Subject: 100 L crop-spraying drone, request for a design

We supply spraying equipment to a large farm-machinery manufacturer, which sells it under its own name and renegotiates our price every year. It now wants an agricultural spraying multirotor drone for contractors who work large fields of grain and rice. Please design one for 30,000 a year. It is a middle-priced product: the cost has to keep falling, but a machine that stands idle in the season loses us the contract.

It carries 100 L, or 100 kg, of spray liquid and empties a full tank in four minutes, 25 L/min. The pilot sets the drop size from the ground, with drops no larger than 0.5 mm at full flow, and sees how much liquid is left. One battery charge must cover a full tank and the way back. The drone follows the ground and sees obstacles, also at night.

Ready to fly it may span 3.6 m each way. For the road it must fit a trailer space 1.5 m by 1.5 m and 1.1 m high, made ready by hand without tools. With battery but no liquid it may weigh 85 kg.

Dealers already hold 52 V chargers, so the battery has to suit them. One person changes it in the field without tools, so it may weigh 17 kg. It must stay connected through a hard landing.

Expect pull-ups and gusts of 1.6 g with a full tank, rough landings, air at 40 °C, pesticide and fertiliser on everything, and a wash every evening.

We assemble ourselves, and buy from the usual network: machine shops, composite makers, foundries, rubber and plastics moulders, sheet-metal and tube shops, forges, printing bureaus, electronics assemblers, motor winders and stockists.

The designer's answer:

## What 100 kg of liquid asks for

I budget 75 kg empty, so 175 kg at take-off. Three cases size the structure:

- **Pull-up, 1.6 g:** 175 × 9.81 × 1.6 / 4 = 690 N at each arm's end.
- **Landing with a full tank:** I take 2.5 g, or 1.1 kN at each of the landing gear's four corners.
- **Rebound:** the battery (about 14 kg) lifts with four times its weight. I rate its hold at 600 N.

## Getting enough rotor into 3.6 m

| Choice | Alternative, at the brief's limits | Why it loses |
|---|---|---|
| Eight rotors in four coaxial pairs, 1,575 mm | Eight in a flat ring: 1.0 m rotors fill 3.6 m | 6.3 m² of disc against 7.8 m², and eight arms to fold |
| | Four single rotors, 1,575 mm | 1.6 g needs about 2,830 rpm, 233 m/s at the tips, and doubles the pull on each blade |
| Hinge part-way along the arm | Hinge at the body | Folded arms overlap to 1.67 m; the space is 1.5 m |
| Spinning discs | Pressure nozzles | Drop size hangs on the nozzle fitted, and changes with the flow |
| Magnetically coupled pumps | Pumps with a shaft seal | The seal runs in pesticide and wears |

Open, the drone measures 3.22 by 3.24 m, with about 60 mm between neighbouring upper discs.

## Rotors and motors

Hover takes an estimated 17 N m at 1,600 rpm per rotor, and 1.6 g takes 27 N m at 2,000 rpm. The direct-drive motor gives 18 N m continuously and 32 N m at peak. At 60 rpm/V and 52 V it would run 3,120 rpm unloaded, so no gearbox is needed. Hover leaves 1 N m of the continuous torque, and is itself an estimate: the larger motors called for below must also stand its heat at 40 °C. Two 6003 bearings carry each 17 mm shaft, and its collar and circlip take thrust both ways.

Each blade turns on a 14 mm bush between a hub plate and a clamp bar. Rotation straightens it, and it folds by hand. Its pull is estimated at 5 kN at 2,200 rpm, shared by two shear planes of the M8 bolt. The one in the thread sees 2,500 / 33 mm² = 76 MPa.

## Arms that fold and stay straight

The hinge is 560 mm from the rotors and sees 690 × 0.56 = 386 N m. If the 12 mm pin took it alone, across cheeks 76 mm apart, it would carry 5 kN, or 45 MPa in shear. Opposite the pin, a hand lever draws a lock pin behind a keeper, and a sprung catch holds the lever.

The carbon tubes are 55 mm outside and 51 mm inside. Away from holes, the worst section is at the rear root: 690 × 0.95 / 4,260 mm³ = 154 MPa.

Each rear stub carries an aerial, whose lead needs a 10 mm hole. Underneath, the hole would lie in 690 × 0.863 / 4,260 mm³ = 140 MPa of tension. In the side facing the tank, at mid-height, its edge lies in 5 / 27.5 of that, 25 MPa; both are before the hole itself raises the stress. A straight aerial would lie level there and hit the tank, so this one has an elbow, and two lips on its collar keep it hanging down. The drilled stubs are still to be load-tested.

## Frame, battery and tank

Two channel beams, 84 mm high in 3.42 mm sheet, carry the arms. One beam turned over serves both sides, so one die makes both. Two crossbeams join them round the battery bay.

The battery drops in from above onto four 14 mm power pins. A sprung catch hooks over each end. At 300 N its 19 × 5.5 mm shank sees about 29 MPa. The user presses two thumb levers and lifts.

Hover draws 17 × 168 × 8 = 22.8 kW, about 460 A with losses. At that current 41 Ah lasts 5.3 minutes. The tank empties in four, and the current falls with the weight.

Tank, legs, pumps and lances form one module on four latches. The tank rests on three load cells, which show the liquid left. The rear cell takes about 72% of the load. At 2.5 g that puts about 200 MPa in the 30 × 2 mm rear crossbar, against 240 MPa yield.

## Moving 30 L/min

There are two pumps and two discs, each for 15 L/min.

| Drive | Needs | Rated |
|---|---|---|
| Disc | 0.25 kg/s × 272 rad/s × 0.042² = 0.12 N m at 2,600 rpm | 0.12 N m |
| Pump | 0.12 N m at 9,000 rpm and 1.8 bar (estimate) | 0.15 N m |

The disc's motor has nothing left for the drag of its shaft seal and the air, and only 0.02 N m at 25 L/min. If they take more, it must be enlarged.

The discs stand 1.83 m apart on lances that swing forward for the road.

## Materials and processes at 30,000 a year

| Pieces | Material | Process and what it asks |
|---|---|---|
| Motor bases, bells, mounts, hinge parts, sockets, rear tees, lance roots, electronics cases | aluminium A380 | Die casting: draft, even walls, machining only at fits and holes |
| Side beams | aluminium 6061-T4, aged to T6 | Progressive die: bent soft, hardened afterwards |
| Crossbeams, rails, keepers, battery catches | aluminium 6061-T6 | Extruded and sawn: one constant section |
| Hub plates; clamp bars | aluminium 6061-T6 | Blanked; forged, because of the posts |
| Legs; crossbars | aluminium 6061-T6 | Bent tube; sawn tube |
| Blades, covers, levers, battery guides | PA6-GF30 | Injection moulding |
| Nose, chin, radome | ASA | Injection moulding; stands sunlight |
| Battery case | PC-ABS V0 | Injection moulding |
| Tank | HDPE | Blow moulding: one closed body, rounded lobes |
| Pump housings, impellers, discs | PP-GF30 | Injection moulding; resists the chemicals |
| Shafts, hinge pins, yokes | stainless 303, 42CrMo4, S235 | Turned |

Bought: motor windings and magnets, bearings, carbon tubes, cells, pack switch, radars, LiDAR, cameras, valves, load cells, flow meter and small motors.

## Cables and hoses

Each arm takes two 25 mm² leads at 115 A and a command cable inside its tubes, with slack round the hinge. A fused 15 A feed runs down a front leg to the spray board. Hoses are 9 mm bore; those to the discs run inside the lances. The boards are potted against spray; the model doesn't show it.

## Assembly and service

Pumps go on the tank first, then the crossbars, legs and lances close round it. The airframe is built aside, lowered onto the rails and latched. Rotors follow, and the battery goes in last. For service, the spray module unlatches as a unit once its feed is unplugged and freed from its ties, and a blade comes off after its clamp bar.

## Check against the brief

| Target | Verdict |
|---|---|
| 100 kg payload | **Missed with these blades**: glass-filled nylon is estimated to twist 4 to 9° in hover. They must not fly loaded until a stiffer carbon-filled grade is proven. |
| 100 L | To be tested by filling the first tank |
| 25 L/min; drops to 0.5 mm | To be tested, as is setting the drops from the ground by disc speed; designed for 30 L/min and about 0.4 mm |
| Liquid left; ground and obstacles, also at night | Load cells, radars, LiDAR, cameras and lamp fitted; to be tested |
| Span 3.6 m | Met, 3.24 m |
| Trailer space, 1.5 × 1.5 m, 1.1 m high | Met: about 1.33 × 1.2 m, 0.975 m high, folded by hand |
| 85 kg empty | 75 kg budgeted, without the larger motors and controllers called for below; to be weighed |
| Tank and return on one charge | To be tested; over 11 times the pack's capacity per hour is hard on the cells, whose heat and life must be worked out |
| 52 V chargers | Nominal voltage met, 14 × 3.7 = 51.8 V; their end voltage is to be asked of the buyer, and their plugs are still to be matched to the battery's socket |
| Battery 17 kg, no tools | No tools: met. Whether one person can hold both catches open while lifting is to be tested. About 14 kg, to be weighed |
| Battery stays connected | To be tested at 600 N |
| 1.6 g | Motors have the torque, but from a hot hover at 40 °C the controllers are estimated to bear it for only 3 s; the larger ones must outlast a pull-up. It draws 27 × 209 × 8 / 52 = 870 A before losses through a battery socket rated 600 A: how long that can last has to be worked out, then tested |
| Rough landings | To be drop-tested; the rear crossbar has little margin and needs a thicker wall |
| 40 °C, chemicals, washing | To be tested |
| 30,000 a year | Processes chosen for it; line rate to be tested |
| No idle days in the season | Not shown: the lives of bearings and seals, and repair times, are still to be calculated |
| Price | Not costed; needed before release, with a plan for how it keeps falling |

## What could still bring down a full tank

Other weak spots, which I don't accept for flight:

- If a motor stops with a full tank, its partner would need 34 N m to carry that corner, above its 32 N m peak. Motors and controllers must be enlarged to hold more than that until the drone is down; their added weight and price have to be worked out.
- Neither arm latches nor battery catches have a sensor; the user has to look. A switch on each, and on the spray module's four latches, must keep the rotors from starting until every one holds its part; a shut lever is no proof, as it also shuts on a folded arm. Where the switches sit, and their leads and board inputs, have to be worked out.

The model that follows has neither of these two changes yet, nor the stiffer blades, nor the rear crossbar's thicker wall. All four hold up its release, as do the tests, sums and price still open above.

design.py (build123d, millimetres) builds the pieces and their assembly, and ends with product, the parts list, where each made piece names the folder of its shop programs. Its other words: bodies: what moves as one, the first standing still; joins: how the copies of a body hold; joints: a tree, each at 0 in the pose drawn; stops: copies that meet at the end of a range; springs: their two ends; order: each copy with the way it comes from, and how far; show: about six seconds of the product at work; yearly: how many are made in a year; spec: the ratings, loads, sizes and flows of such a product; drives: what moves each axis; tools: tool points with their payload; balances: it walks, flies, swims or balances; harnesses: wires and cables with their ends, holds and runs, cut to length. Part 1 of 5:

FILE: design.py
"""Coaxial crop-spraying drone of the 100 L class: four folding arms, eight rotors, two atomizers. The nose points to -y."""

import math
from collections import namedtuple
from functools import partial

from build123d import *


# A drilled hole: mouth, direction, diameter, depth. "tap": d is the thread; "form": d is a screw that cuts its own; "ream": a fit.
Bore = namedtuple("Bore", "at along d depth kind", defaults=["drill"])
UP, DOWN = (0, 0, 1), (0, 0, -1)
SIDES = (1, -1)
DRAFT = 1
PITCH = {2.5: 0.45, 3: 0.5, 4: 0.7, 5: 0.8, 6: 1, 8: 1.25, 12: 0.75, 24: 1.5}
TAP_DRILL = {2.5: 2.05, 3: 2.5, 4: 3.3, 5: 4.2, 6: 5, 8: 6.8, 24: 22.5}
PILOT = {2.9: 2.3, 3.5: 2.8, 4.2: 3.3}
CLINCH_HOLE = {4: 5.4, 5: 6.4}


def sin(degrees):
    return math.sin(math.radians(degrees))


def cos(degrees):
    return math.cos(math.radians(degrees))


def tan(degrees):
    return math.tan(math.radians(degrees))


def point(place, *xyz):
    """A point of a placed frame, in the frame round it."""
    return tuple((place * Pos(*xyz)).position)


def way(place, *xyz):
    """A direction of a placed frame, in the frame round it."""
    return tuple((place * Pos(*xyz)).position - place.position)


def frame(origin, z, x=None):
    return Plane(origin, x_dir=x, z_dir=z).location


def around(count, start=0):
    return [Rot(0, 0, start + 360 * k / count) for k in range(count)]


def on(places, *spots):
    """Each spot on each place."""
    return [place * spot for place in places for spot in spots]


def rect(w, h, r=0, x=0, y=0):
    return [(x + i * w / 2, y + j * h / 2, r) for i, j in ((1, -1), (1, 1), (-1, 1), (-1, -1))]


def span(x0, x1, y0, y1, r=0):
    return rect(abs(x1 - x0), abs(y1 - y0), r, (x0 + x1) / 2, (y0 + y1) / 2)


def both_y(half):
    """An outline from its half on one side of the x axis."""
    return half + [(p[0], -p[1], *p[2:]) for p in half[::-1] if p[1]]


def both_x(half):
    """An outline from its half on one side of the y axis."""
    return half + [(-p[0], *p[1:]) for p in half[::-1] if p[0]]


def notched(w, h, x, y):
    """A pocket that leaves a screw boss in each corner, beyond x and y."""
    return both_x(both_y([(x, h / 2, 1), (x, y, 3), (w / 2, y, 1)]))


def hexagon(across, r=0):
    return [(across / 2 / cos(30) * cos(60 * k), across / 2 / cos(30) * sin(60 * k), r) for k in range(6)]


def inset(corners, by):
    """The outline of corners (x, y, radius), moved inward."""
    spots = [Vector(*c[:2]) for c in corners]
    hand = math.copysign(1, sum(a.cross(b).Z for a, b in zip(spots, spots[1:] + spots[:1])))
    moved = []
    for k, c in enumerate(corners):
        come, go = (spots[k] - spots[k - 1]).normalized(), (spots[(k + 1) % len(spots)] - spots[k]).normalized()
        spot = spots[k] + Vector(0, 0, hand).cross(come + go) * (by / (1 + come.dot(go)))
        radius = c[2] if len(c) > 2 else 0
        moved.append((spot.X, spot.Y, radius and max(radius - by * math.copysign(1, hand * come.cross(go).Z), 0.3)))
    return moved


def paired(facets):
    """Facets, and their mirror images across x = 0."""
    return facets + [((-p[0], *p[1:]), (-n[0], *n[1:])) for p, n in facets if n[0]]


def heads(bores, lift):
    """The places of the screws for these holes, their heads lift above the mouths."""
    return [frame(Vector(b.at) - Vector(b.along) * lift, -Vector(b.along)) for b in bores]


def spots(places):
    return [Pos(*p) for p in places]


HERE = Location()
ALONG_X = Plane.YZ.location  # sketch in y, z; depth along x
ALONG_Y = Plane.ZX.location  # sketch in z, x; depth along y
FACING = Plane.XZ.location  # sketch in x, z; depth along -y
FLIP = Rot(180, 0, 0)

# Arms, in the order front right, rear right, rear left, front left
MOTOR_X, MOTOR_Y, ARM_Z = 820, 828, 705
FRONT_SWEEP, REAR_SWEEP = 41.5, 53.5
TUBE_D, TUBE_BORE = 55, 51
HEADINGS = (-FRONT_SWEEP, REAR_SWEEP, 180 - REAR_SWEEP, 180 + FRONT_SWEEP)
ARM_NAMES = ("front right", "rear right", "rear left", "front left")
ARMS = [Pos(math.copysign(MOTOR_X, cos(a)), math.copysign(MOTOR_Y, sin(a)), ARM_Z) * Rot(0, 0, a) for a in HEADINGS]
CONTROLLER_SIDE = (1, 1, -1, -1)
PIN_SIDE = (1, -1, 1, -1)

# Pod: two motors on a split clamp at the arm's end
MOUNT_HALF, UPPER_TILT, LOWER_TILT = 45, 2, 5
MOUNT_LENGTH, CLAMP_GAP, COLUMN = 76, 1, 13
FOOT_X, FOOT_Y = 30, 38
FEET = [(i * FOOT_X, j * FOOT_Y) for i in SIDES for j in SIDES]
FOOT_T, GUARD_T = 5, 2
UPPER_SEAT = Pos(0, 0, MOUNT_HALF) * Rot(0, -UPPER_TILT, 0)
LOWER_SEAT = Pos(0, 0, -MOUNT_HALF) * Rot(0, 180 - LOWER_TILT, 0)
MOTORS = [arm * seat * Rot(0, 0, 90 - 90 * side) for arm, side in zip(ARMS, CONTROLLER_SIDE) for seat in (UPPER_SEAT, LOWER_SEAT)]
POD_HALF, POD_WALL = 61, 2
POD_PLAN = both_y([(-3, POD_HALF), (26, POD_HALF - 1.5, 12), (POD_HALF - 2, 33, 12)])
POD_SCREW_X, POD_SCREW_Z = FOOT_X + COLUMN / 2 - 0.25, -20.5
UPPER_MOUNT_BORES = [Bore(point(UPPER_SEAT, x, y, 0), way(UPPER_SEAT, *DOWN), 6.6, MOUNT_HALF + 2) for x, y in FEET]
LOWER_MOUNT_BORES = [
    *[Bore(point(UPPER_SEAT, x, y, -MOUNT_HALF - CLAMP_GAP / 2 - x * tan(UPPER_TILT)), way(UPPER_SEAT, *DOWN), 6, 12.5, "tap") for x, y in FEET],
    *[Bore(point(LOWER_SEAT, x, y, 0), way(LOWER_SEAT, *DOWN), 6, 13, "tap") for x, y in FEET],
    *[Bore((i * POD_SCREW_X, j * FOOT_Y, POD_SCREW_Z), (-i, 0, 0), 3, 7.5, "tap") for i in SIDES for j in SIDES],
]

# Motor 15516, 60 rpm/V; z from its foot
STATOR_D, STATOR_H, STATOR_BORE, STATOR_Z = 155, 16, 116, 26
SLOTS, POLES = 36, 42
LEAD_Y, LEAD_Z, LEAD_END, LEAD_PITCH = 49, 34, 12, 7.6
YOKE_D, YOKE_BORE, YOKE_Z, YOKE_H = 168, 163, 22, 27
SHAFT_D, BEARING_D, BEARING_W, BEARING_SPLIT = 17, 35, 10, 22.8  # bearing 6003
BEARING_Z, BEARING_SEAT, JOURNAL_D = (3, 26), BEARING_D - 0.02, SHAFT_D + 0.01  # N7 and m5
COLLAR_Z, COLLAR_D, COLLAR_H = BEARING_Z[1] + BEARING_W, 22, 3
SPIGOT_TOP, SHAFT_END = 52, -1
CIRCLIP_GROOVE, CIRCLIP_T = 16.2, 1  # DIN 471
BELL_Z, BELL_FLOOR = YOKE_Z + YOKE_H, 57
CAGE_D, CAGE_Z, CAGE_TOP, CAGE_T, VANES = 182, BELL_Z + 2.5, 73, 2, 24
GUARD_SLOTS = 60
HUB_CIRCLE = 20
HUB_SCREWS = [(HUB_CIRCLE, 0), (-HUB_CIRCLE, 0), (0, HUB_CIRCLE), (0, -HUB_CIRCLE)]
BELL_BORES = [Bore((x, y, CAGE_TOP), DOWN, 6, 14, "tap") for x, y in HUB_SCREWS]
SHAFT_BORES = [Bore((0, 0, SPIGOT_TOP), DOWN, 8, 14, "tap")]

# Rotor, 62 inches
ROTOR_D, PIVOT_R, ROOT_D, ROOT_T = 1575, 62, 48, 16
PLATE_T, WASHER_T, BAR_T, BUSH_D = 4.76, 1, 6, 14
DISC_SPRING_FREE, DISC_SPRING_FITTED = 1.8, 1.4  # 600 N on the blade's root
ROOT_Z, DISC_SPRING_Z = WASHER_T + ROOT_T / 2, ROOT_T + 2 * WASHER_T
BUSH_H = DISC_SPRING_Z + DISC_SPRING_FITTED
PLATE_TOP = CAGE_TOP + PLATE_T
BAR_Z = PLATE_TOP + BUSH_H
HUB_PLAN = both_y([(PIVOT_R + 20, 17, 16), (0, 33, 40), (-PIVOT_R - 20, 17, 16)])
BLADE_LENGTH = ROTOR_D / 2 - PIVOT_R
# Blade stations: distance from the pivot, leading edge, trailing edge, pitch angle, thickness
BLADE_ROWS = [(16, 15.5, -17.5, 0, 15), (45, 16, -19, 6, 11.8), (75, 20, -36, 15.5, 7.5), (105, 25, -58, 19.5, 6.4), (135, 28, -69, 20, 6.2),
              (170, 29, -69, 19, 6), (215, 29, -67, 17.5, 5.8),
              (280, 28, -63, 15.5, 5.5), (380, 26, -55, 12.5, 5), (500, 22, -45, 10, 4.2), (610, 17.5, -36, 8.5, 3.4), (680, 13, -30, 7.5, 2.8),
              (BLADE_LENGTH, -2, -26, 7, 2)]
BLADE_LAND, BLADE_NECK = 0.8, 78
NECK_SLOTS = [(9.6, 2.3, 0), (2.6, 2.1, 1.5), (-4.4, 1.2, 3), (-11.4, -1, 4)]  # core the neck: y, height and slope of the floor
BLADE_SWING = ((139, 85), (146, 142))  # upper and lower rotor: from straight out until the leading, or the trailing edge meets the hub
# Each rotor, upper then lower: its hand (1 is anticlockwise from above), and the bearings of its hub and its two blades
ROTOR_POSE = [(-1, 62, 20, 221), (1, 125, 134, 328), (1, 35, 35, 227), (-1, 40, 33, 224), (-1, 155, 135, 318), (1, 145, 162, 308), (1, 25, 56, 249),
              (-1, 55, 43, 218)]


def aimed(place, bearing):
    """The place, turned about its z until its x has that bearing, anticlockwise from +x."""
    x, y, _ = way(place.inverse(), cos(bearing), sin(bearing), 0)
    return place * Rot(0, 0, math.degrees(math.atan2(y, x)))


ROTORS = [aimed(motor, pose[1]) for motor, pose in zip(MOTORS, ROTOR_POSE)]
PIVOTS = on(ROTORS, Pos(PIVOT_R, 0, PLATE_TOP), Rot(0, 0, 180) * Pos(PIVOT_R, 0, PLATE_TOP))
BLADES = [aimed(pivot, ROTOR_POSE[k // 2][2 + k % 2]) * Pos(0, 0, ROOT_Z) * (FLIP if k // 2 % 2 else HERE) for k, pivot in enumerate(PIVOTS)]
BLADE_HANDS = [ROTOR_POSE[k // 2][0] for k in range(len(BLADES))]

# Folding joint; x runs out along the arm from the pin's station, and the pin lies toward +y
HINGE_AT, PIN_Y, HINGE_PIN_D = 560, 28, 12
HINGES = [arm * Pos(-HINGE_AT, 0, 0) * (HERE if side > 0 else FLIP) for arm, side in zip(ARMS, PIN_SIDE)]
HINGE_PINS = [arm * Pos(-HINGE_AT, side * PIN_Y, 0) for arm, side in zip(ARMS, PIN_SIDE)]
SLEEVE_D, SOCKET_D, CORED_D = 63, TUBE_D + 0.15, 54.8
FORK_END, STUB_END, STOP_X, TUBE_START, KNUCKLE_END = -125, -65, -30, 20, 75
KNUCKLE_HALF, FORK_GAP, FORK_HALF = 32, 33, 43
CHEEK_FLAT = -13
KNUCKLE_THROAT = [(span(-30, 70, -26, 26, 5), STOP_X), (span(-27, 70, -25, 25, 5), TUBE_START - 4.5)]  # the leads' way
ARM_TUBE = HINGE_AT - TUBE_START + MOUNT_LENGTH / 2
FORK_BORES = [Bore((0, PIN_Y, FORK_HALF), DOWN, HINGE_PIN_D, 2 * FORK_HALF + 1, "ream")]
HINGE_PIN_BORES, HINGE_PIN_HEAD = [Bore((0, 0, -FORK_HALF), UP, 6, 13, "tap")], 19
PINCH_X, PINCH_Z, PINCH_HALF = 66, 37, 10
PINCH_BORES = [Bore((PINCH_X, 1.2, j * PINCH_Z), (0, 1, 0), 5, 11.5, "tap") for j in SIDES]
FOLD_RANGE = (133.4, 143)  # front, rear

# Latch, in the same frame: a lever whose lock pin passes behind a keeper, and a sprung catch under its tip
LEVER_PIVOT, LOCK_PIN, CATCH_PIVOT = (52, -47), (-42, -47), (-64, -51)
LATCH_PIN_D, CATCH_PIN_D, LEVER_HALF, LEVER_BACK = 8, 4, 20, -56
LUG_HALF, SPRING_X, SPRING_D, SPRING_WIRE, SPRING_FITTED = 15.5, -77, 4.8, 0.5, 10
KEEPER = [(STOP_X, -34), (STOP_X, -53.5, 1), (-36, -53.5, 1), (-37.95, -49), (-37.95, -34)]
BARB = [(-57, -34), (-57, -44.5, 0.5), (-63.5, -44.5), (-66, -42), (-66, -41), (-62, -41), (-62, -34)]
LEVER_RANGE, CATCH_RANGE = 68, 20
LEVER_BORES = [Bore((*at, LEVER_HALF), DOWN, d - 0.1, 2 * LEVER_HALF + 1)
               for at, d in ((LEVER_PIVOT, LATCH_PIN_D), (LOCK_PIN, LATCH_PIN_D), (CATCH_PIVOT, CATCH_PIN_D))]
KNUCKLE_BORES = [Bore((0, PIN_Y, KNUCKLE_HALF), DOWN, HINGE_PIN_D, 2 * KNUCKLE_HALF + 1, "ream"),
                 Bore((*LEVER_PIVOT, LUG_HALF), DOWN, LATCH_PIN_D + 0.2, 2 * LUG_HALF + 1),
                 *[Bore((PINCH_X, -PINCH_HALF, j * PINCH_Z), (0, 1, 0), 5.5, 9.2) for j in SIDES], *PINCH_BORES]

# Root sleeves; x runs out along the arm from the end of the beam
ROOT_AT = (821, 988, 988, 821)
ROOTS = [arm * Pos(-far, 0, 0) for arm, far in zip(ARMS, ROOT_AT)]
BEAM_H, BEAM_T = 84, 3.42
INSIDE_HALF = BEAM_H / 2 - BEAM_T - 0.03
ROOT_BACK, ROOT_FLOOR, ROOT_END = -42, -38, 34
ROOT_BOLTS = [(x, j * 37) for x in (-10, -34) for j in SIDES]
ROOT_POST = both_x([(6.25, -4.75, 3), (6.25, 6.25, 6)])  # round a bolt, y away from the tube
ROOT_BORES = [Bore((x, y, j * INSIDE_HALF), (0, 0, -j), 6.4, INSIDE_HALF + 1) for x, y in ROOT_BOLTS for j in SIDES]
STUBS = [far - ROOT_FLOOR - HINGE_AT + STUB_END for far in ROOT_AT]
AERIAL_AT, AERIAL_FOOT = 125, -42
AERIAL_HOLE, AERIAL_GRIP, AERIAL_STEM = 6.8, -AERIAL_FOOT - TUBE_D / 2, 17
REAR_STUBS = [root * Rot(90 * side, 0, 0) for root, side in zip(ROOTS[1:3], SIDES)]  # turned, so that the aerial's hole faces the tank at mid-height

# Motor controller, in the arm's frame with the case toward +y
CONTROLLERS = [arm * (HERE if side > 0 else FLIP) for arm, side in zip(ARMS, CONTROLLER_SIDE)]
ESC_X, ESC_LONG, ESC_HIGH = -165, 136, 126
ESC = frame((ESC_X, 0, 0), (0, 1, 0), (1, 0, 0))  # z leaves the tube's axis toward the case
ESCS = on(CONTROLLERS, ESC)
ESC_LID, ESC_BOARD, ESC_FLOOR, ESC_TOP = 44, 62, 67, 78
BOARD_T = 1.6
ESC_BOARD_SIZE, THERMAL_PAD_T = (122, 102), 2.5
ESC_POSTS = [(i * 55, j * 46) for i in SIDES for j in SIDES]
ESC_CORNERS = [(i * 61, j * 57) for i in SIDES for j in SIDES]
STRAP_SCREWS = [(i * 50, j * 40.5) for i in SIDES for j in SIDES]
SUPPLY_PADS = [(-15, j * 7, 7) for j in SIDES]  # place and bore
PHASE_PADS = [(12, j * y, 5.2) for j in SIDES for y in (12, 24, 36)]
CASE_BORES = [Bore((x, y, ESC_LID), UP, 4, 10, "tap") for x, y in ESC_CORNERS]
CLIP_X = -246

# Centre frame
BEAM_X, BEAM_BEND, WEB_Y = 236, 3.5, (-248, -36)
FRAME_TOP, FRAME_BOTTOM = ARM_Z + BEAM_H / 2, ARM_Z - BEAM_H / 2
BEAMS = [Pos(0, 0, ARM_Z), Pos(0, 0, ARM_Z) * Rot(0, 180, 0)]
BAY_Y, BAY_X, BAY_HALF = -120, 205, 76
BAY_R, RELIEF_R = 36, 8  # ease the flanges into the lobes that carry the arms
FLANGE_X = BEAM_X - BEAM_T - BEAM_BEND
FLANGE = [(FLANGE_X, WEB_Y[0]), (FLANGE_X, -257, 2), (*point(ROOTS[0], 0, -47)[:2], 5), (*point(ROOTS[0], -45, -47)[:2], 8), (141, -218, 4),
          (104, -218, 4), (104, BAY_Y - BAY_HALF, 4),
          (BAY_X, BAY_Y - BAY_HALF, BAY_R), (BAY_X, BAY_Y + BAY_HALF, BAY_R), (134, BAY_Y + BAY_HALF, 5), (134, -2, 5), (*point(ROOTS[1], 0, 47)[:2], 6),
          (*point(ROOTS[1], 0, -46)[:2], 14),
          (*point(ROOTS[1], -38, -46)[:2], 6), (FLANGE_X, WEB_Y[1] + RELIEF_R, RELIEF_R), (FLANGE_X, WEB_Y[1])]
FRONT_BEAM_Y, FRONT_BEAM_HALF, REAR_BEAM_Y, REAR_BEAM_HALF = (-215, -197), 150, (-43, -3), 176
FRONT_TIES, REAR_TIES = [(115, -207), (138, -207)], [(146, -23), (166, -23)]
GUIDE_SCREWS = [(215, BAY_Y + j * 16) for j in SIDES]
LATCH_Y, LATCH_Z = (-180, -62), 660
GEAR_LATCHES = [frame((side * (BEAM_X - 33), y, LATCH_Z), (0, side, 0), DOWN) for side in SIDES for y in LATCH_Y]
LATCHES = HINGES + GEAR_LATCHES
KEEPER_SCREWS = (-21, -51.5)
KEEPER_BORES = [Bore((BEAM_X, y, j * (LATCH_Z - x - ARM_Z)), (-1, 0, 0), 5.5, 5) for y in LATCH_Y for x in KEEPER_SCREWS for j in SIDES]  # the beam fits either way up
BEAM_HOLES = [*[(CLINCH_HOLE[5], x, y) for x, y in GUIDE_SCREWS], *[(6.6, *point(root, x, y)[:2]) for root in ROOTS[:2] for x, y in ROOT_BOLTS],
              *[(5.5, x, y) for x, y in FRONT_TIES + REAR_TIES]]


def tie_bores(ties):
    return [Bore((i * x, y, j * INSIDE_HALF), (0, 0, -j), 5, 8, "tap") for j in SIDES for i in SIDES for x, y in ties]


# Electronics: three cases stand on a plate between the front roots, and carry the radar
DECK_T, TOWER_Y = 2.66, -340
DECK_Z = FRAME_BOTTOM - DECK_T
DECK_BOLTS = [point(ROOTS[0], x, y)[:2] for x, y in ROOT_BOLTS[1::2]]
DECK_PLAN = both_x([(66, -398, 8), (100, -345, 10), (150, -318, 10), (184, -318, 5), (184, -300, 5), (160, -274, 5)])
MODULE_SIZE, MODULE_H, MODULE_BOARD_Z = (124, 100), 22, 6
MODULE_BOARD = (116, 76)
MODULE_POSTS = [(i * 40, j * 32) for i in SIDES for j in SIDES]
STACK_SCREWS = [(i * 55, j * 44) for i in SIDES for j in SIDES]
MODULES = [Pos(0, TOWER_Y, FRAME_BOTTOM + k * MODULE_H) for k in range(3)]
STACK_TOP = FRAME_BOTTOM + 3 * MODULE_H
MODULE_BORES = [Bore((x, y, MODULE_BOARD_Z), DOWN, 3, 7, "tap") for x, y in MODULE_POSTS]
STACK_BORES = [Bore((x, y, MODULE_H), DOWN, 4.5, MODULE_H + 1) for x, y in STACK_SCREWS]
CHIN_POSTS = [(i * 85, y) for i in SIDES for y in (-345, -286)]
DECK_HOLES = [*[(6.6, i * x, y) for x, y in DECK_BOLTS for i in SIDES], *[(4, x, y) for x, y in CHIN_POSTS],
              *[(CLINCH_HOLE[4], x, TOWER_Y + y) for x, y in STACK_SCREWS]]
RADAR_Z, RADAR_D = 790, 94
RADAR_BORES = [Bore((i * 24, 0, 0), UP, 4, 10, "tap") for i in SIDES]

# Battery connector and busbars
PIN_ROWS, PIN_X, GUIDE_PIN_X = (-253, -229), 13, 42
CONNECTOR_Y = sum(PIN_ROWS) / 2
CONNECTOR_Z, CONNECTOR_H = ARM_Z + INSIDE_HALF, 18
POWER_PINS = [(i * PIN_X, y) for y in PIN_ROWS for i in SIDES]
GUIDE_PINS = [(i * GUIDE_PIN_X, CONNECTOR_Y) for i in SIDES]
POWER_PIN_D, POWER_PIN_H, POWER_PIN_TAIL = 14, 27, CONNECTOR_H + 7
POWER_PIN_SHANK, UNDERCUT_D, UNDERCUT_W = 12, 6.3, 1.5  # the shank seats on the busbar, metal on metal
POWER_PIN_BORES = [Bore((POWER_PIN_D / 2, 0, 3.5), (-1, 0, 0), 3, POWER_PIN_D + 1)]  # for a tommy bar
GUIDE_PIN_D, GUIDE_PIN_H, GUIDE_PIN_TAIL = 10, 31, 14
GUIDE_PIN_BORES = [Bore((x, y, CONNECTOR_H), DOWN, 25.4 * 5 / 16, CONNECTOR_H + 1) for x, y in GUIDE_PINS]
BUSBAR_T, BUSBAR_PLAN = 6.35, rect(190, 19, 3)
LUG_X = (87, 30, -30, -87, 0)  # the four arms, then the distribution board
BUSBAR_BORES = [*[Bore((i * PIN_X, 0, 0), UP, 8, 9, "tap") for i in SIDES], *[Bore((x, 0, 0), UP, 6, 9, "tap") for x in LUG_X]]
BUSBARS = [Pos(0, y, CONNECTOR_Z - BUSBAR_T) for y in PIN_ROWS]
CONNECTOR_BORES = [Bore((i * 50, -207, INSIDE_HALF), DOWN, 5, 8, "tap") for i in SIDES]
COVER_BORES = [Bore((i * 95, -205.5, INSIDE_HALF), DOWN, 4, 8, "tap") for i in SIDES]
FRONT_BEAM_BORES, REAR_BEAM_BORES = tie_bores(FRONT_TIES) + CONNECTOR_BORES + COVER_BORES, tie_bores(REAR_TIES)

# Nose
NOSE_WALL, NOSE_TOP, NOSE_BACK, CHEEK_BACK = 2.5, 792, -197, -324
RIDGE, CHEEK_NORMAL, JAW_NORMAL = (47, -462, 724), (0.72, -0.68, 0.13), (0, -64, -22)
NOSE_FACETS = paired([(RIDGE, (0, -52, 50)), (RIDGE, JAW_NORMAL), (RIDGE, CHEEK_NORMAL), ((0, -412, 776), (0, -16, 24)), ((0, 0, NOSE_TOP), UP),
                      ((80, 0, NOSE_TOP), (0.29, 0, 1)), ((85, -412, 776), (0.5, -0.3, 1)), ((197, 0, FRAME_TOP), (1, 0, 0.05)),
                      ((0, NOSE_BACK, FRAME_TOP), (0, 1, 0.03)), ((0, 0, 600), DOWN)])
NOTCH = both_x([(80, NOSE_BACK + 5), (66, -276, 12)])
TOWER_D, TOWER_Z, CAP_Z, TOWER_TOP = 114, 797, 948, 975
ANTENNAS, ANTENNA_Z, ANTENNA_D, ANTENNA_H = [(i * 167, -228) for i in SIDES], 798, 42, 34
CHIN_Z = 624
CHIN_FACETS = paired([((0, -440, DECK_Z), (0, -1, -0.55)), ((80, -439.6, DECK_Z), (0.72, -0.68, -0.65)), ((146, 0, DECK_Z), (1, 0, -0.4)),
                      ((0, NOSE_BACK - 2, DECK_Z), (0, 1, -0.2)),
                      ((0, 0, CHIN_Z), DOWN), ((0, 0, 700), UP)])
ROD_AERIALS = [(i * 118, -262) for i in SIDES]
CAMERA_Y, FEED_HOLE, FEED_HOLE_D = -404, (105, -226), 26


def on_facet(normal, x, z):
    """A screw hole square to a facet that passes through the ridge."""
    n = Vector(normal).normalized()
    y = RIDGE[1] - (n.X * (abs(x) - RIDGE[0]) + n.Z * (z - RIDGE[2])) / n.Y
    return Bore((x, y, z), (-math.copysign(n.X, x), -n.Y, -n.Z), 3.3, NOSE_WALL + 1)


NOSE_BORES = [on_facet(normal, i * x, 668) for normal, x in ((JAW_NORMAL, 64), (CHEEK_NORMAL, 132)) for i in SIDES]
LUG_BORES = [Bore(tuple(Vector(b.at) + Vector(b.along) * NOSE_WALL), b.along, 2.9, 9, "form") for b in NOSE_BORES]
LIDAR = frame((-170, -366, 706), (-1, 0, 0), (0, 1, 0))
LIDAR_LEAD = on_facet(CHEEK_NORMAL, -150, 706)._replace(d=14)
LIDAR_BORES = [Bore((0, j * 18, 0), UP, 3, 7, "tap") for j in SIDES]
CAMERA_BORES = [Bore((i * 22, 0, 0), DOWN, 3, 7, "tap") for i in SIDES]
LENS_Z = 960
LENS_BORES = [Bore((54 * cos(a), 54 * sin(a), LENS_Z), (-cos(a), -sin(a), 0), 12, 7) for a in range(45, 360, 90)]

# Battery, from the middle of its underside
BATTERY = Pos(0, BAY_Y, 531)
PACK_W, PACK_D, PACK_H, PACK_WALL, PACK_R = 364, 138, 234, 2.8, 10
LID_H, FIN_H, PACK_ROOF = 37, 10, 2.2
PACK_TOP = PACK_H + LID_H
PACK_PLAN = both_x([(PACK_W / 2, PACK_D / 2, PACK_R), (PACK_W / 2, -PACK_D / 2, PACK_R), (74, -PACK_D / 2, 6), (60, -150, 12)])
SOCKET_Y = CONNECTOR_Y - BAY_Y
TONGUE_X, TONGUE_W = 190, 22
EAR_X, EAR_T = 199, 4
BUMPER, BUMPER_H, BUMPER_T = 46, 34, 3
PACK_CORNERS = [Pos(i * (PACK_W / 2 - narrow), j * (PACK_D / 2 - narrow), z) * Rot(0, 0, math.degrees(math.atan2(j, i))) * turn * Rot(0, 0, -45)
                for narrow, z, turn in ((LID_H * tan(DRAFT), PACK_TOP, HERE), (PACK_H * tan(DRAFT), 0, FLIP)) for i in SIDES for j in SIDES]
CELLS, CELL_PITCH, CELL_W, CELL_TOP, LINK_Z = 14, 8.4, 336, 214, 244
FLOOR_BORES = [Bore((i * 120, j * 40, 0), UP, 5.5, PACK_WALL + 1) for i in SIDES for j in SIDES]
SWITCH_BORES = [Bore((41, y, CELL_TOP), DOWN, 4, 9, "tap") for y in (-43, 50)]
LINK_PITCH, LINK_T = 64, 3.04
LINK_PLAN = rect(LINK_PITCH + 24, 30, 4, LINK_PITCH / 2)
LINKS = [Pos(-20, -75, LINK_Z) * Rot(0, 0, 90), Pos(20, -75, LINK_Z) * Rot(0, 0, 90), Pos(60, -11, LINK_Z)]
LINK_BORES = [Bore(point(link, x, 0, 0), DOWN, 6, 10, "tap") for link in LINKS for x in (0, LINK_PITCH)]
MONITOR, MONITOR_BOARD = Pos(-106, 0, CELL_TOP + 8), (96, 60)
MONITOR_POSTS = [(i * 42, j * 24) for i in SIDES for j in SIDES]
MONITOR_BORES = [Bore(point(MONITOR, x, y, 0), DOWN, 3, 6, "tap") for x, y in MONITOR_POSTS]
CELL_BORES = [*LINK_BORES[1::4], *MONITOR_BORES, *SWITCH_BORES, *[Bore((*b.at[:2], PACK_WALL), UP, 5, 9, "tap") for b in FLOOR_BORES]]
SOCKET_BORES = [Bore((i * 48, -92, PACK_H), UP, 4, 9, "tap") for i in SIDES]
LID_SCREWS = [(i * 126, j * (PACK_D / 2 + 2)) for i in SIDES for j in SIDES]
HANDLE_X, HANDLE_Y = 150, 0
HANDLE_BORES = [Bore((i * HANDLE_X, HANDLE_Y, PACK_TOP), DOWN, 6, 13.5, "tap") for i in SIDES]
POWER_BUTTON = Pos(-30, 42, PACK_TOP)  # behind the handle
BARREL_D, BARREL_LONG, BARREL_NUT_H, TAB_END, TAB_PITCH = 12, 12, 3, -23, 5  # 12 mm panel push button, M12 x 0.75
GUIDE_BORES = [Bore((x, y - BAY_Y, 4.9), DOWN, 5.5, 6) for x, y in GUIDE_SCREWS]
GUIDES = [Pos(0, BAY_Y, FRAME_TOP), Pos(0, BAY_Y, FRAME_TOP) * Rot(0, 0, 180)]
GUIDE_TOP, GUIDE_HALF, GUIDE_BACK, TAB_T = BATTERY.position.Z + PACK_H - FRAME_TOP, 30, BAY_X - 3, 5

# Battery catch: a sprung pawl in each guide's head hooks over the pack's ear. From its pivot x runs outboard and y up
PAWL_X, PAWL_Z = 196, 7  # inboard of the ear's end, so that a lifting pack draws the pawl shut
PAWL_HALF, PAWL_HUB, PAWL_BACK, PAWL_PIN_D, PAWL_RANGE = 9.5, 5, 9.5, 5, 20
PAWL = Pos(PAWL_X, 0, PAWL_Z) * FACING
HOOK_TIP, HOOK_THROAT, HOOK_PLAY = -1.5, EAR_X + 1 - PAWL_X, 0.8
HOOK_Y, TAIL_X, THUMB_Y = GUIDE_TOP + EAR_T + HOOK_PLAY - PAWL_Z, GUIDE_BACK - PAWL_X, 12.5
SILL_Z = TAB_T + 1
HEEL = [(x, (SILL_Z - PAWL_Z + x * sin(PAWL_RANGE)) / cos(PAWL_RANGE), 0.5) for x in (PAWL_BACK, PAWL_HUB)]  # lands on the sill when open
PAWL_SECTION = [(HOOK_THROAT, 8, 3), (HOOK_THROAT, HOOK_Y, 0.6), (HOOK_TIP, HOOK_Y, 0.4), (HOOK_TIP, HOOK_Y + 1, 1), (5.5, 26, 1), (8, 26, 1),
                (11, THUMB_Y + 5, 3), (25, THUMB_Y + 5, 8), (30.5, 20, 1.5), (32, 16, 1.5), (25, THUMB_Y, 8), (PAWL_BACK, THUMB_Y, 1), *HEEL,
                (PAWL_HUB, -6, 2), (TAIL_X, -8, 1), (TAIL_X, -11, 0.5), (2, -11, 1.5), (-PAWL_HUB, -2.5, PAWL_HUB), (-PAWL_HUB, 3.5, PAWL_HUB)]
PAWL_SPRING_X, PAWL_SPRING_D, PAWL_SPRING_WIRE, SPRING_SEAT = 15, 6.5, 0.7, 1.4
PAWL_SPRING = PAWL * frame((PAWL_SPRING_X, TAB_T - SPRING_SEAT - PAWL_Z, 0), (0, 1, 0))
PAWL_SPRING_FITTED = PAWL_Z + THUMB_Y - TAB_T + 2 * SPRING_SEAT
PAWL_BORES = [Bore((0, 0, PAWL_HALF), DOWN, PAWL_PIN_D + 0.2, 2 * PAWL_HALF + 1),
              Bore((PAWL_SPRING_X, THUMB_Y, 0), (0, 1, 0), PAWL_SPRING_D + 0.3, SPRING_SEAT - 0.1)]
GUIDE_PAWL_BORES = [Bore((PAWL_X, GUIDE_HALF, PAWL_Z), (0, -1, 0), PAWL_PIN_D - 0.1, 2 * GUIDE_HALF + 1),
                    Bore((PAWL_X + PAWL_SPRING_X, 0, TAB_T), DOWN, PAWL_SPRING_D + 0.3, SPRING_SEAT - 0.1)]

# Landing gear; in a leg's plane x runs to the rear and y up the slope
TRACK, SPLAY, LEG_D, LEG_WALL, LEG_R, SHOE_T = 720, 13, 34, 2, 70, 3
LEGS = [frame((side * TRACK / 2, 0, LEG_D / 2 + SHOE_T), (cos(SPLAY), 0, side * sin(SPLAY)), (0, 1, 0)) for side in SIDES]
FOOT_Y_FRONT, FOOT_Y_REAR, FRONT_RAKE, REAR_RAKE = -305, 310, 16, 33
SKID_RISE, SKID_RAMP = 48, 22
SOCKET_MOUTH, SOCKET_DEEP, FITTING_D = (506, 517), 66, 42
TONGUE_BOLTS, TONGUE_T = (100, 118), 7
BAR_D, BAR_WALL, BAR_HEIGHTS = 30, 2, (395, 321)
BAR_INSET, TEE_REACH, TEE_BOLT = 28, 66, 40


def along_leg(rear, height):
    """The place on a leg's centre line at that height in its plane, with y up the tube."""
    foot, rake = (FOOT_Y_REAR, -REAR_RAKE) if rear else (FOOT_Y_FRONT, FRONT_RAKE)
    return Pos(foot - math.copysign(LEG_R, rake) / cos(rake) + (height - LEG_R) * tan(rake), height) * Rot(0, 0, -rake)


def up_slope(z):
    return (z - LEG_D / 2 - SHOE_T) / cos(SPLAY)


def tee_place(leg, side, rear):
    """x runs out along the crossbar, and the leg lies in the xy plane."""
    place = leg * along_leg(rear, up_slope(BAR_HEIGHTS[rear]))
    return frame(place.position, Vector(side, 0, 0).cross(Vector(way(place, 0, 1, 0))), (side, 0, 0))


SOCKETS = [leg * along_leg(rear, SOCKET_MOUTH[rear]) * Rot(0, 90 - 90 * side, 0) for leg, side in zip(LEGS, SIDES) for rear in (0, 1)]
TEES = [[tee_place(leg, side, rear) for leg, side in zip(LEGS, SIDES)] for rear in (0, 1)]
TEE_LEANS = [Rot(0, 0, math.degrees(math.asin(sin(SPLAY) * cos(rake)))) for rake in (FRONT_RAKE, REAR_RAKE)]
BARS = [Pos(0, tees[0].position.Y, z) for tees, z in zip(TEES, BAR_HEIGHTS)]
BAR_HALVES = [round(tees[0].position.X - BAR_INSET) for tees in TEES]
BAR_BOLT, SEAT_H = 50, 1.1
LEG_BOLTS = [*on(SOCKETS, Pos(0, 30, 0)), *[tee * lean * Pos(0, TEE_BOLT, 0) for tees, lean in zip(TEES, TEE_LEANS) for tee in tees]]
BAR_BOLTS = [tee * Pos(-BAR_BOLT, 0, 0) * turn for tee, turn in zip(TEES[0] + TEES[1], (HERE, FLIP, FLIP, HERE))]
COLLARS = on(LEGS, along_leg(0, up_slope(281)) * ALONG_Y)
SHOES = on(LEGS, Pos(FOOT_Y_FRONT, LEG_R), Pos(FOOT_Y_REAR, LEG_R))


def cross_bores(tube, bolts, d, hole=5.3):
    return [Bore(point(tube.inverse() * bolt, 0, 0, d / 2), way(tube.inverse() * bolt, *DOWN), hole, d + 1) for bolt in bolts]


SOCKET_HOLES = cross_bores(HERE, [Pos(0, 30)], FITTING_D + 2 * SEAT_H)
TEE_BORES = [[*cross_bores(HERE, [lean * Pos(0, TEE_BOLT)], FITTING_D + 2 * SEAT_H), Bore((-BAR_BOLT, 0, -BAR_D / 2 - 4), UP, 5.3, BAR_D + 9)]
             for lean in TEE_LEANS]
LEG_BORES = [cross_bores(leg, [LEG_BOLTS[k] for k in (2 * n, 2 * n + 1, 4 + n, 6 + n)], LEG_D) for n, leg in enumerate(LEGS)]
RAIL_Y, RAIL_X, RAIL_BOTTOM, RAIL_BEVEL, FIN_T, FIN_EDGE = (-268, 62), (196, 234), 641, 36, 7, 591
FIN = [point(LEGS[0], 0, v, w)[::2] for v, w in ((up_slope(RAIL_BOTTOM) - 2.4, TONGUE_T / 2 + FIN_T), (FIN_EDGE, TONGUE_T / 2 + FIN_T),
                                                 (FIN_EDGE, TONGUE_T / 2), (up_slope(RAIL_BOTTOM) - 0.8, TONGUE_T / 2))]
LUG_SCREWS = [(8, j * 8) for j in SIDES]


def rail_section(side):
    outside = [(RAIL_X[0], FRAME_BOTTOM, 1), (RAIL_X[1], FRAME_BOTTOM, 1), (RAIL_X[1], RAIL_BOTTOM, 1), *[(*p, 1) for p in FIN],
               (RAIL_X[0], RAIL_BOTTOM, 2)]
    void = span(RAIL_X[0] + 3.5, RAIL_X[1] - 6, RAIL_BOTTOM + 4, FRAME_BOTTOM - 3.5, 2)
    return [[(side * x, z, r) for x, z, r in corners] for corners in (outside, void)]


def rail_bores(n):
    """For the sockets, for the latch lugs, and two seats that locate the rail on the front root's nuts."""
    return [*[Bore(point(socket, 0, y, TONGUE_T / 2), way(socket, *UP), 6, FIN_T + 2, "tap") for socket in SOCKETS[2 * n:2 * n + 2]
              for y in TONGUE_BOLTS],
            *[Bore(point(latch, x, -31, z), way(latch, 0, 1, 0), 5, 8, "tap") for latch in GEAR_LATCHES[2 * n:2 * n + 2] for x, z in LUG_SCREWS],
            *[Bore((SIDES[n] * x, y, FRAME_BOTTOM), DOWN, 12, 16) for x, y, _ in (point(ROOTS[0], *bolt) for bolt in ROOT_BOLTS[::2])]]


KEEPER_FACE = -39.6
KEEPER_SECTION = [(-13, -33), (-13, KEEPER_FACE, 1), (STOP_X, KEEPER_FACE, 1), *KEEPER[1:4], (KEEPER[4][0], KEEPER_FACE, 1),
                  (BARB[0][0], KEEPER_FACE), *BARB[1:6], (BARB[6][0], -36), (-70, -36, 1), (-70, -33)]
KEEPER_HOLES = [Bore((x, -33, 0), (0, -1, 0), 5, 8, "tap") for x in KEEPER_SCREWS]
LUG_SECTION = [(-1, -31, 1), (-1, -37, 1), (34, -37, 6), (46, -54.5, 6), (59.5, -54.5, 7), (59.5, -41, 6), (42, -31, 6)]
LUG_HOLES = [Bore((*LEVER_PIVOT, LUG_HALF), DOWN, LATCH_PIN_D + 0.2, 2 * LUG_HALF + 1),
             *[Bore((x, -37, z), (0, 1, 0), 5.5, 7) for x, z in LUG_SCREWS]]

# Units on the crossbars; z leaves the bar toward the unit
CLAMP_SIZE, CLAMP_H = (55, 54), 20
CLAMP_SCREWS = [(i * 22, j * 21.5) for i in SIDES for j in SIDES]
UNIT_BORES = [Bore((x, y, CLAMP_H), UP, 4, 8, "tap") for x, y in CLAMP_SCREWS]
CELL_REACH = 53
CELL_PLACES = [*[BARS[0] * frame((i * 125, 0, 0), (0, 1, 0), (1, 0, 0)) for i in SIDES], BARS[1] * frame((0, 0, 0), (0, -1, 0), (1, 0, 0))]
CELL_PIN_D = 8  # keys a load cell's clamp to its bar
BAR_BORES = [cross_bores(bar, BAR_BOLTS[2 * n:2 * n + 2], BAR_D) + cross_bores(bar, CELL_PLACES[2 * n:2 * n + 2], BAR_D, CELL_PIN_D)
             for n, bar in enumerate(BARS)]
METER_X = -66
METER = BARS[1] * frame((METER_X, 0, 0), DOWN, (1, 0, 0))
SMALL_RADARS = [BARS[1] * frame((74, 0, 0), (0, 1, 0), (1, 0, 0)), BARS[1] * frame((-150, 0, 0), (0, sin(60), -cos(60)), (1, 0, 0))]
CLAMPS = [*CELL_PLACES, METER, *SMALL_RADARS]
HANGER = BARS[0] * FACING  # y up, z to the front
LAMP_DROP, SPRAY_DROP, HANGER_T = -44, -105, 4
SPRAY_SIZE, SPRAY_H, SPRAY_BOARD, SPRAY_BOARD_Z = (136, 60), 28, (112, 52), 7
SPRAY_POSTS = [(i * 34, 0) for i in SIDES]
SPRAY = HANGER * Pos(0, SPRAY_DROP, HANGER_T / 2)
SPRAY_BORES = [Bore((i * 62, j * 23, 0), UP, 4, 9, "tap") for i in SIDES for j in SIDES]
LAMP = HANGER * Pos(0, LAMP_DROP, HANGER_T / 2)
LAMP_BORES = [Bore((i * 16, 0, 0), UP, 4, 9, "tap") for i in SIDES]

# Tank, 100 L: rounded, faceted lobes that run into each other
TANK_WALL, TANK_BLEND, NECK_Y, NECK_D, TANK_TOP, NECK_TOP, SUMP_Z = 3, 8, 175, 150, 772, 800, 166
TANK_FRONT, TANK_BACK = BARS[0].position.Y + CELL_REACH, BARS[1].position.Y - CELL_REACH
BELLY = paired([((0, TANK_FRONT, 0), (0, -1, 0)), ((0, TANK_BACK, 0), (0, 1, 0)), ((258, TANK_FRONT, 0), (1, -0.018, 0)),
                ((245, TANK_FRONT, 350), (1, -0.018, 0.3)),
                ((0, TANK_FRONT, 519), (0, -0.018, 1)), ((235, TANK_FRONT, 252), (0.12, -0.1, -1)), ((258, TANK_FRONT, 280), (1, -0.05, -0.8)),
                ((0, TANK_BACK, 270), (0, 0.45, -1))])
TURRET = paired([((0, 14, 0), (0, -1, 0)), ((140, 14, 0), (1, -0.6, 0)), ((242, NECK_Y, 0), (1, 0.02, 0)), ((241, 265, 0), (0.78, 0.62, 0)),
                 ((0, 410, 0), (0, 1, 0)),
                 ((0, NECK_Y, TANK_TOP), (0, -0.05, 1)), ((0, NECK_Y, TANK_TOP), (0, 0.08, 1)), ((242, NECK_Y, 725), (0.6, 0.02, 1)),
                 ((0, NECK_Y, 362), (0, 0.12, -1))])
SUMP = paired([((100, 0, SUMP_Z), (1, -0.03, -0.45)), ((0, -95, SUMP_Z), (0, -1, -0.8)), ((0, 30, SUMP_Z), (0, 1, -0.8)), ((0, 0, SUMP_Z), DOWN),
               ((0, 0, 290), UP)])
SUMP_NOSE = paired([((40, -100, 143), (1, -0.05, -0.5)), ((0, -135, 143), (0, -1, -0.7)), ((0, -72, 143), (0, 1, -0.3)),
                    ((0, -100, 143), (0, -0.03, -1)), ((0, 0, 280), UP)])


def front_lobe(side, upper):
    """One of the four cushions beside the front channel, above and below the crossbar."""
    face = TANK_FRONT - (50 if upper else 76)
    above = [((0, TANK_FRONT, 516), (0, -0.03, 1)), ((0, face, 478), (0, -1, 0.6)), ((0, TANK_FRONT, 419), (0, -0.9, -1))]
    below = [((255, TANK_FRONT, 0), (1, -0.04, 0)), ((0, TANK_FRONT, 371), (0, -0.25, 1)), ((235, TANK_FRONT, 256), (0.04, -0.08, -1)),
             ((255, TANK_FRONT, 281), (1, -0.05, -0.8))]
    facets = [*(above if upper else below), ((242, TANK_FRONT, 350), (1, -0.04, 0.3)), ((44, TANK_FRONT, 0), (-1, -0.7 if upper else -0.55, 0)),
              ((0, face, 0), (0, -1, 0)),
              ((0, TANK_FRONT + 40, 0), (0, 1, 0)), ((215, face, 350), (1, -1, 0.3 * upper))]
    return [((side * p[0], *p[1:]), (side * n[0], *n[1:])) for p, n in facets]


LOBES = [(BELLY, 18), (TURRET, 28), (SUMP, 14), (SUMP_NOSE, 16), *[(front_lobe(side, upper), 16) for side in SIDES for upper in (0, 1)]]
LID_D, LID_ROOF, LID_TOP, TURRET_TOP = 176, NECK_TOP + 2, NECK_TOP + 5, 832
LID = Pos(0, NECK_Y, 0)
LID_VENTS = [(58 * cos(a), 58 * sin(a)) for a in (150, 210, 330)]

# Pumps; z runs out from the sump tee
PUMP_Y, PUMP_Z, TEE_HALF = -20, 126, 28
SUMP_TEE = Pos(0, PUMP_Y, PUMP_Z)
PUMPS = [frame((side * TEE_HALF, PUMP_Y, PUMP_Z), (side, 0, 0), (0, 1, 0)) for side in SIDES]
OUTLET = Bore((0, PUMP_Y, SUMP_Z), UP, 24, TANK_WALL + 2)
PUMP_D, VOLUTE_D, VOLUTE_Z, PUMP_FACE, CUP_END, LANTERN_END = 75, 46, 49, 55, 74, 90
SHROUD_Z, MAGNET_Z, MAGNET_D, MAGNET_H = 51.5, 57.2, 24, 14

SHROUD_BACK, SHROUD_D = 54, 28  # the shroud ends well inside the vanes' tips, so that the pressure behind it gives little thrust
SPINDLE_LONG, END_PLAY = 12, 0.3
SPINDLE_Z = SHROUD_Z - END_PLAY + SPINDLE_LONG
CARBON_BORE, CARBON_SEAT, CARBON_LONG, CARBON_FLANGE_D, CARBON_FLANGE_T = 4.05, 7, 11.5, 9, 1.5  # the impeller's bush
IMPELLER_BORES = [Bore((0, 0, SPINDLE_Z - END_PLAY), DOWN, CARBON_SEAT, SPINDLE_LONG, "ream")]
CUP_BORES = [Bore((0, 0, SPINDLE_Z), UP, 3, 7, "tap")]
STRAINER_SEAT, TIE_EAR = -23.6, 7
PUMP_OUTLET = (48, -16, VOLUTE_Z)  # on this side the impeller turns the way that tightens its spindle
PUMP_TIES, PUMP_SCREWS = [(i * 31, 0) for i in SIDES], [(0, j * 31) for j in SIDES]
SUMP_TEE_BORES = [Bore((0, 0, -22), UP, 24, 12.5, "tap"), Bore((0, 0, SUMP_Z - PUMP_Z), DOWN, TAP_DRILL[24], 46),
                  Bore((17, 0, 0), (-1, 0, 0), 16, 35),
                  *[Bore((i * TEE_HALF, y, 0), (-i, 0, 0), 4.3, TIE_EAR + 1) for i in SIDES for y, _ in PUMP_TIES]]
SMALL_MOTOR_BORES = [Bore((i * 12.5, 0, 0), UP, 3, 6, "tap") for i in SIDES]

# Lances; x runs out along the tube
LANCE_OUT, LANCE_SWEEP, LANCE_REACH, LANCE_D, LANCE_FACE, LANCE_RANGE = 75, 29.5, 632, 24, 17, 105
ARM_MIDDLE = LANCE_FACE + 4.5
LANCE_PIVOTS = [Pos(tee.position + Vector(side * LANCE_OUT, 0, 0)) for tee, side in zip(TEES[1], SIDES)]
LANCES = [pivot * Rot(0, 0, 90 - side * (90 - LANCE_SWEEP)) for pivot, side in zip(LANCE_PIVOTS, SIDES)]
LANCE_STOP_D, LANCE_STOP_X, LANCE_STOP_Y = 8, 26, 18.08
LANCE_STOPS = [lance * Rot(0, 0, -side * turn) * Pos(LANCE_STOP_X, side * j * LANCE_STOP_Y) for lance, side in zip(LANCES, SIDES)
               for j, turn in zip(SIDES, (0, LANCE_RANGE))]
HEADS = on(LANCES, Pos(LANCE_REACH, 0, 0))
LANCE_TUBE, ROOT_MOUTH = (58, LANCE_REACH - 197), 98
HEAD_BACK, HEAD_TOP, HEAD_RIM, HEAD_WALL = -225, 32, -18, 2.5
HEAD_FACETS = [((HEAD_BACK + 28.5, 0, 0), (-1, 0, 0.03)), ((25, 0, 0), (1, 0, 0.05)), ((0, 0, HEAD_TOP), UP), ((-152, 0, HEAD_TOP), (-0.42, 0, 1)),
               ((-96, 0, HEAD_TOP), (0.33, 0, 1)), ((0, 0, -60), DOWN),
               *[((0, j * 25, 0), (-0.03, j, 0.06)) for j in SIDES], *[((18, j * 18, 0), (1, j, 0.07)) for j in SIDES]]
COLLAR_TOP, COLLAR_BOTTOM, SKIRT_Z, DISC_Z, DISC_D = -30, -44, -82, -89, 84
DISC_SHAFT = COLLAR_TOP - DISC_Z - 3
DISC_BORES = [Bore((0, 0, -DISC_SHAFT), UP, 2.5, 6, "tap")]
HEAD_SCREWS = [(0, j * 19.5) for j in SIDES]
VALVE_X, VALVE_Z, VALVE_IN, VALVE_OUT, VALVE_POSTS = -118, 14, -24, -47, [(-140, 0), (-96, 0)]
INLET = (-40, 0, -56)

# The boards' sockets, pin by pin
DRIVE_BUS, SENSOR_BUS, PAYLOAD_BUS = "ESC_H ESC_L GND", "+12V GND CAN_H CAN_L", "VPAY VPAY GND GND CAN_H CAN_L"
PINOUT = {
    "Controller board": {"J9": DRIVE_BUS},
    "Distribution board": {"J1": "GND VBAT", "J2": PAYLOAD_BUS, **dict.fromkeys(("J3", "J4", "J5"), SENSOR_BUS)},
    "Avionics board": dict.fromkeys(("J1", "J2", "J3", "J4"), DRIVE_BUS) | dict.fromkeys(("J5", "J6"), SENSOR_BUS),
    "Radio board": dict.fromkeys(("J1", "J2"), SENSOR_BUS),
    "Spray board": {"J1": PAYLOAD_BUS, "J2": "VPAY LAMP", "J3": "+3V3 GND LEVEL",
                    **{f"J{4 + k}": f"+3V3 GND CELL{k}_P CELL{k}_N GND" for k in range(3)},  # the fifth pin earths the cell, and keeps bus plugs out
                    **{f"J{7 + k}": f"VPAY GND PUMP{k}" for k in range(2)}, **{f"J{9 + k}": f"VPAY GND DISC{k} VPAY VALVE{k}" for k in range(2)},
                    **dict.fromkeys(("J11", "J12", "J13"), SENSOR_BUS)},
    "Battery board": {"J1": "GND " + " ".join(f"TAP{k}" for k in range(1, CELLS)) + " VBAT NTC", "J2": "GND DISCHARGE CHARGE SHUNT_P SHUNT_N",
                      "J3": "+3V3 BUTTON"},
}

# Rubber bushes and clips that hold cables and hoses; z runs along these
BUNDLE_D, HOSE_D, FEED_D, PAIR_D, BUSH_T = 18, 12, 7.5, 6, 8
HOSE_Z, PAIR_Z = -3.6, 6.2
ARM_BUSHES = [place * ALONG_X for root, arm in zip(ROOTS, ARMS) for place in (root * Pos(ROOT_FLOOR + BUSH_T / 2, 0), arm * Pos(CLIP_X, 0))]
LANCE_BUSHES = on(LANCES, Pos(LANCE_TUBE[0] + BUSH_T / 2, 0) * ALONG_X, Pos(LANCE_TUBE[1] - BUSH_T / 2, 0) * ALONG_X)
CABLE_CLIPS = [frame((side * (BEAM_X - BEAM_T - 13), -140, ARM_Z), (0, 1, 0), (side, 0, 0)) for side in SIDES]
CHIN_GROMMET = Pos(*FEED_HOLE, CHIN_Z + NOSE_WALL / 2)


# Features


def outline(corners, z=0):
    """A closed sketch through corners (x, y) or (x, y, radius)."""
    spots, bends = [Vector(c[0], c[1], z) for c in corners], []
    for k, c in enumerate(corners):
        back, ahead = (spots[k - 1] - spots[k]).normalized(), (spots[(k + 1) % len(spots)] - spots[k]).normalized()
        radius, half = c[2] if len(c) > 2 else 0, back.get_angle(ahead) / 2
        crown = [spots[k] + (back + ahead).normalized() * (radius / sin(half) - radius)] if radius else []
        bends.append([spots[k] + back * (radius / tan(half)), *crown, spots[k] + ahead * (radius / tan(half))])
    edges = []
    for bend, following in zip(bends, bends[1:] + bends[:1]):
        if len(bend) == 3:
            edges.append(Edge.make_three_point_arc(*bend))
        if (following[0] - bend[-1]).length > 1e-6:
            edges.append(Edge.make_line(bend[-1], following[0]))
    return Wire(edges)


def prism(corners, z0, z1, draft=0):
    if not draft:
        return Solid.extrude(Face(outline(corners, z0)), (0, 0, z1 - z0))
    return Solid.make_loft([outline(corners, z0), outline(inset(corners, abs(z1 - z0) * tan(draft)), z1)], ruled=True)


def cone(d, z0, z1, draft=0):
    base, high = Plane((0, 0, z0), x_dir=(1, 0, 0), z_dir=(0, 0, z1 - z0)), abs(z1 - z0)
    return Solid.make_cone(d / 2, d / 2 - high * tan(draft), high, base) if draft else Solid.make_cylinder(d / 2, high, base)


def feature(solid, at=HERE, mode=Mode.ADD):
    """Adds a solid to the piece being built, at one place or a pattern of them."""
    add([place * solid for place in (at if isinstance(at, list) else [at])], mode=mode)


def pad(corners, z0, z1, draft=DRAFT, at=HERE):
    """Extrudes a sketch from z0 to z1; it narrows toward z1 by the draft."""
    feature(prism(corners, z0, z1, draft), at)


def pocket(corners, z0, z1, draft=DRAFT, at=HERE):
    feature(prism(corners, z0, z1, draft), at, Mode.SUBTRACT)


def twin_pad(corners, half, draft=DRAFT, at=HERE):
    """Extrudes a sketch both ways from the parting."""
    ends = inset(corners, half * tan(draft))
    lofted([(ends, -half), (corners, 0), (ends, half)], at)


def boss(d, z0, z1, draft=DRAFT, at=HERE):
    feature(cone(d, z0, z1, draft), at)


def recess(d, z0, z1, draft=DRAFT, at=HERE):
    feature(cone(d, z0, z1, draft), at, Mode.SUBTRACT)


def turned(profile, at=HERE, mode=Mode.ADD):
    """Revolves a profile of (radius, z) about z."""
    feature(Solid.revolve(FACING * Face(outline(profile)), 360, Axis.Z), at, mode)


def lofted(sections, at=HERE, mode=Mode.ADD):
    """A faceted body through sections of (corners, z)."""
    feature(Solid.make_loft([outline(*section) for section in sections], ruled=True), at, mode)


def faceted(facets, by=0, radius=0):
    """A convex body behind facets (point, outward normal), moved inward and with its edges rounded."""
    body = Solid.make_box(3000, 3000, 3000, Plane((-1500, -1500, -1500)))
    for spot, normal in facets:
        body = body.split(Plane(Vector(spot) - Vector(normal).normalized() * (by + radius), z_dir=normal), keep=Keep.BOTTOM)
    return body.offset_3d([], radius) if radius else body


def drilled(bores):
    """Cuts holes, each with its drill's point; a tapped one is drilled three pitches deeper."""
    tools = []
    for b in bores:
        core = (TAP_DRILL[b.d] if b.kind == "tap" else PILOT[b.d] if b.kind == "form" else b.d) / 2
        deep = b.depth + (3 * PITCH[b.d] if b.kind == "tap" else 0)
        mouth = [(b.d / 2, -1), (b.d / 2, b.depth), (core, b.depth)] if b.kind == "tap" else [(core, -1)]
        section = Face(outline([(0, -1), *mouth, (core, deep), (0, deep + core / tan(59))]))
        tools.append(frame(b.at, b.along) * Solid.revolve(FACING * section, 360, Axis.Z))
    add(tools, mode=Mode.SUBTRACT)


# Standard parts. Screws in tapped metal carry a locking patch

CAP_HEAD = {2.5: (4.5, 2), 3: (5.5, 2.5), 4: (7, 3), 5: (8.5, 4), 6: (10, 5), 8: (13, 6)}  # ISO 4762: head, key
BUTTON_HEAD = {3: (5.7, 2), 4: (7.6, 2.5), 5: (9.5, 3), 6: (10.5, 4), 8: (14, 5)}  # ISO 7380: head, key
LOCK_NUT = {4: (7, 3.2, 5), 5: (8, 4.7, 6.2), 6: (10, 5.2, 7), 8: (13, 6.8, 9.2)}  # ISO 10511: flats, hexagon, height
CLINCH_NUT = {4: 7.9, 5: 8.7}  # across its collar


def make_cap_screw(d, length):
    head, key = CAP_HEAD[d]
    with BuildPart() as screw:
        turned([(0, -length), (0.4 * d, -length), (d / 2, 0.1 * d - length), (d / 2, 0), (head / 2, 0), (head / 2, 0.9 * d), (head / 2 - 0.1 * d, d),
                (0, d)])
        pocket(hexagon(key), d, 0.45 * d, 0)
    return screw.part


def make_button_screw(d, length):
    head, key = BUTTON_HEAD[d]
    with BuildPart() as screw:
        turned([(0, -length), (0.4 * d, -length), (d / 2, 0.1 * d - length), (d / 2, 0), (head / 2, 0), (head / 2, 0.08 * d), (0.45 * head, 0.22 * d),
                (0.23 * head, 0.54 * d), (0, 0.54 * d)])
        pocket(hexagon(key), d, 0.2 * d, 0)
    return screw.part


def make_tapping_screw(d, length):
    with BuildPart() as screw:
        turned([(0, -length), (0.1 * d, -length), (d / 2, 0.8 * d - length), (d / 2, 0), (0.95 * d, 0), (0.95 * d, 0.48 * d), (0.63 * d, 0.83 * d),
                (0, 0.83 * d)])
        pocket(rect(d, 0.22 * d), d, 0.4 * d, 0, [HERE, Rot(0, 0, 90)])
    return screw.part


def make_lock_nut(d):
    flats, body, high = LOCK_NUT[d]
    with BuildPart() as nut:
        pad(hexagon(flats), 0, body, 0)
        boss(0.94 * flats, body, high, 20)
        recess(d, 0, high, 0)
    return nut.part


def make_clinch_nut(d):
    with BuildPart() as nut:
        boss(CLINCH_NUT[d], 0, 2, 0)
        boss(CLINCH_HOLE[d] + 0.06, 0, -2.2, 0)
        recess(d, -2.2, 2, 0)
    return nut.part


def make_ring(bore, outside, high):
    """Washers, tubes and fitted springs."""
    with BuildPart() as ring:
        with BuildSketch():
            Circle(outside / 2)
            Circle(bore / 2, mode=Mode.SUBTRACT)
        extrude(amount=high)
    return ring.part


def make_dowel(d, length):
    with BuildPart() as dowel:
        Cylinder(d / 2, length, align=(Align.CENTER, Align.CENTER, Align.MIN))
        chamfer(dowel.edges().filter_by(GeomType.CIRCLE), 0.1 * d)
    return dowel.part
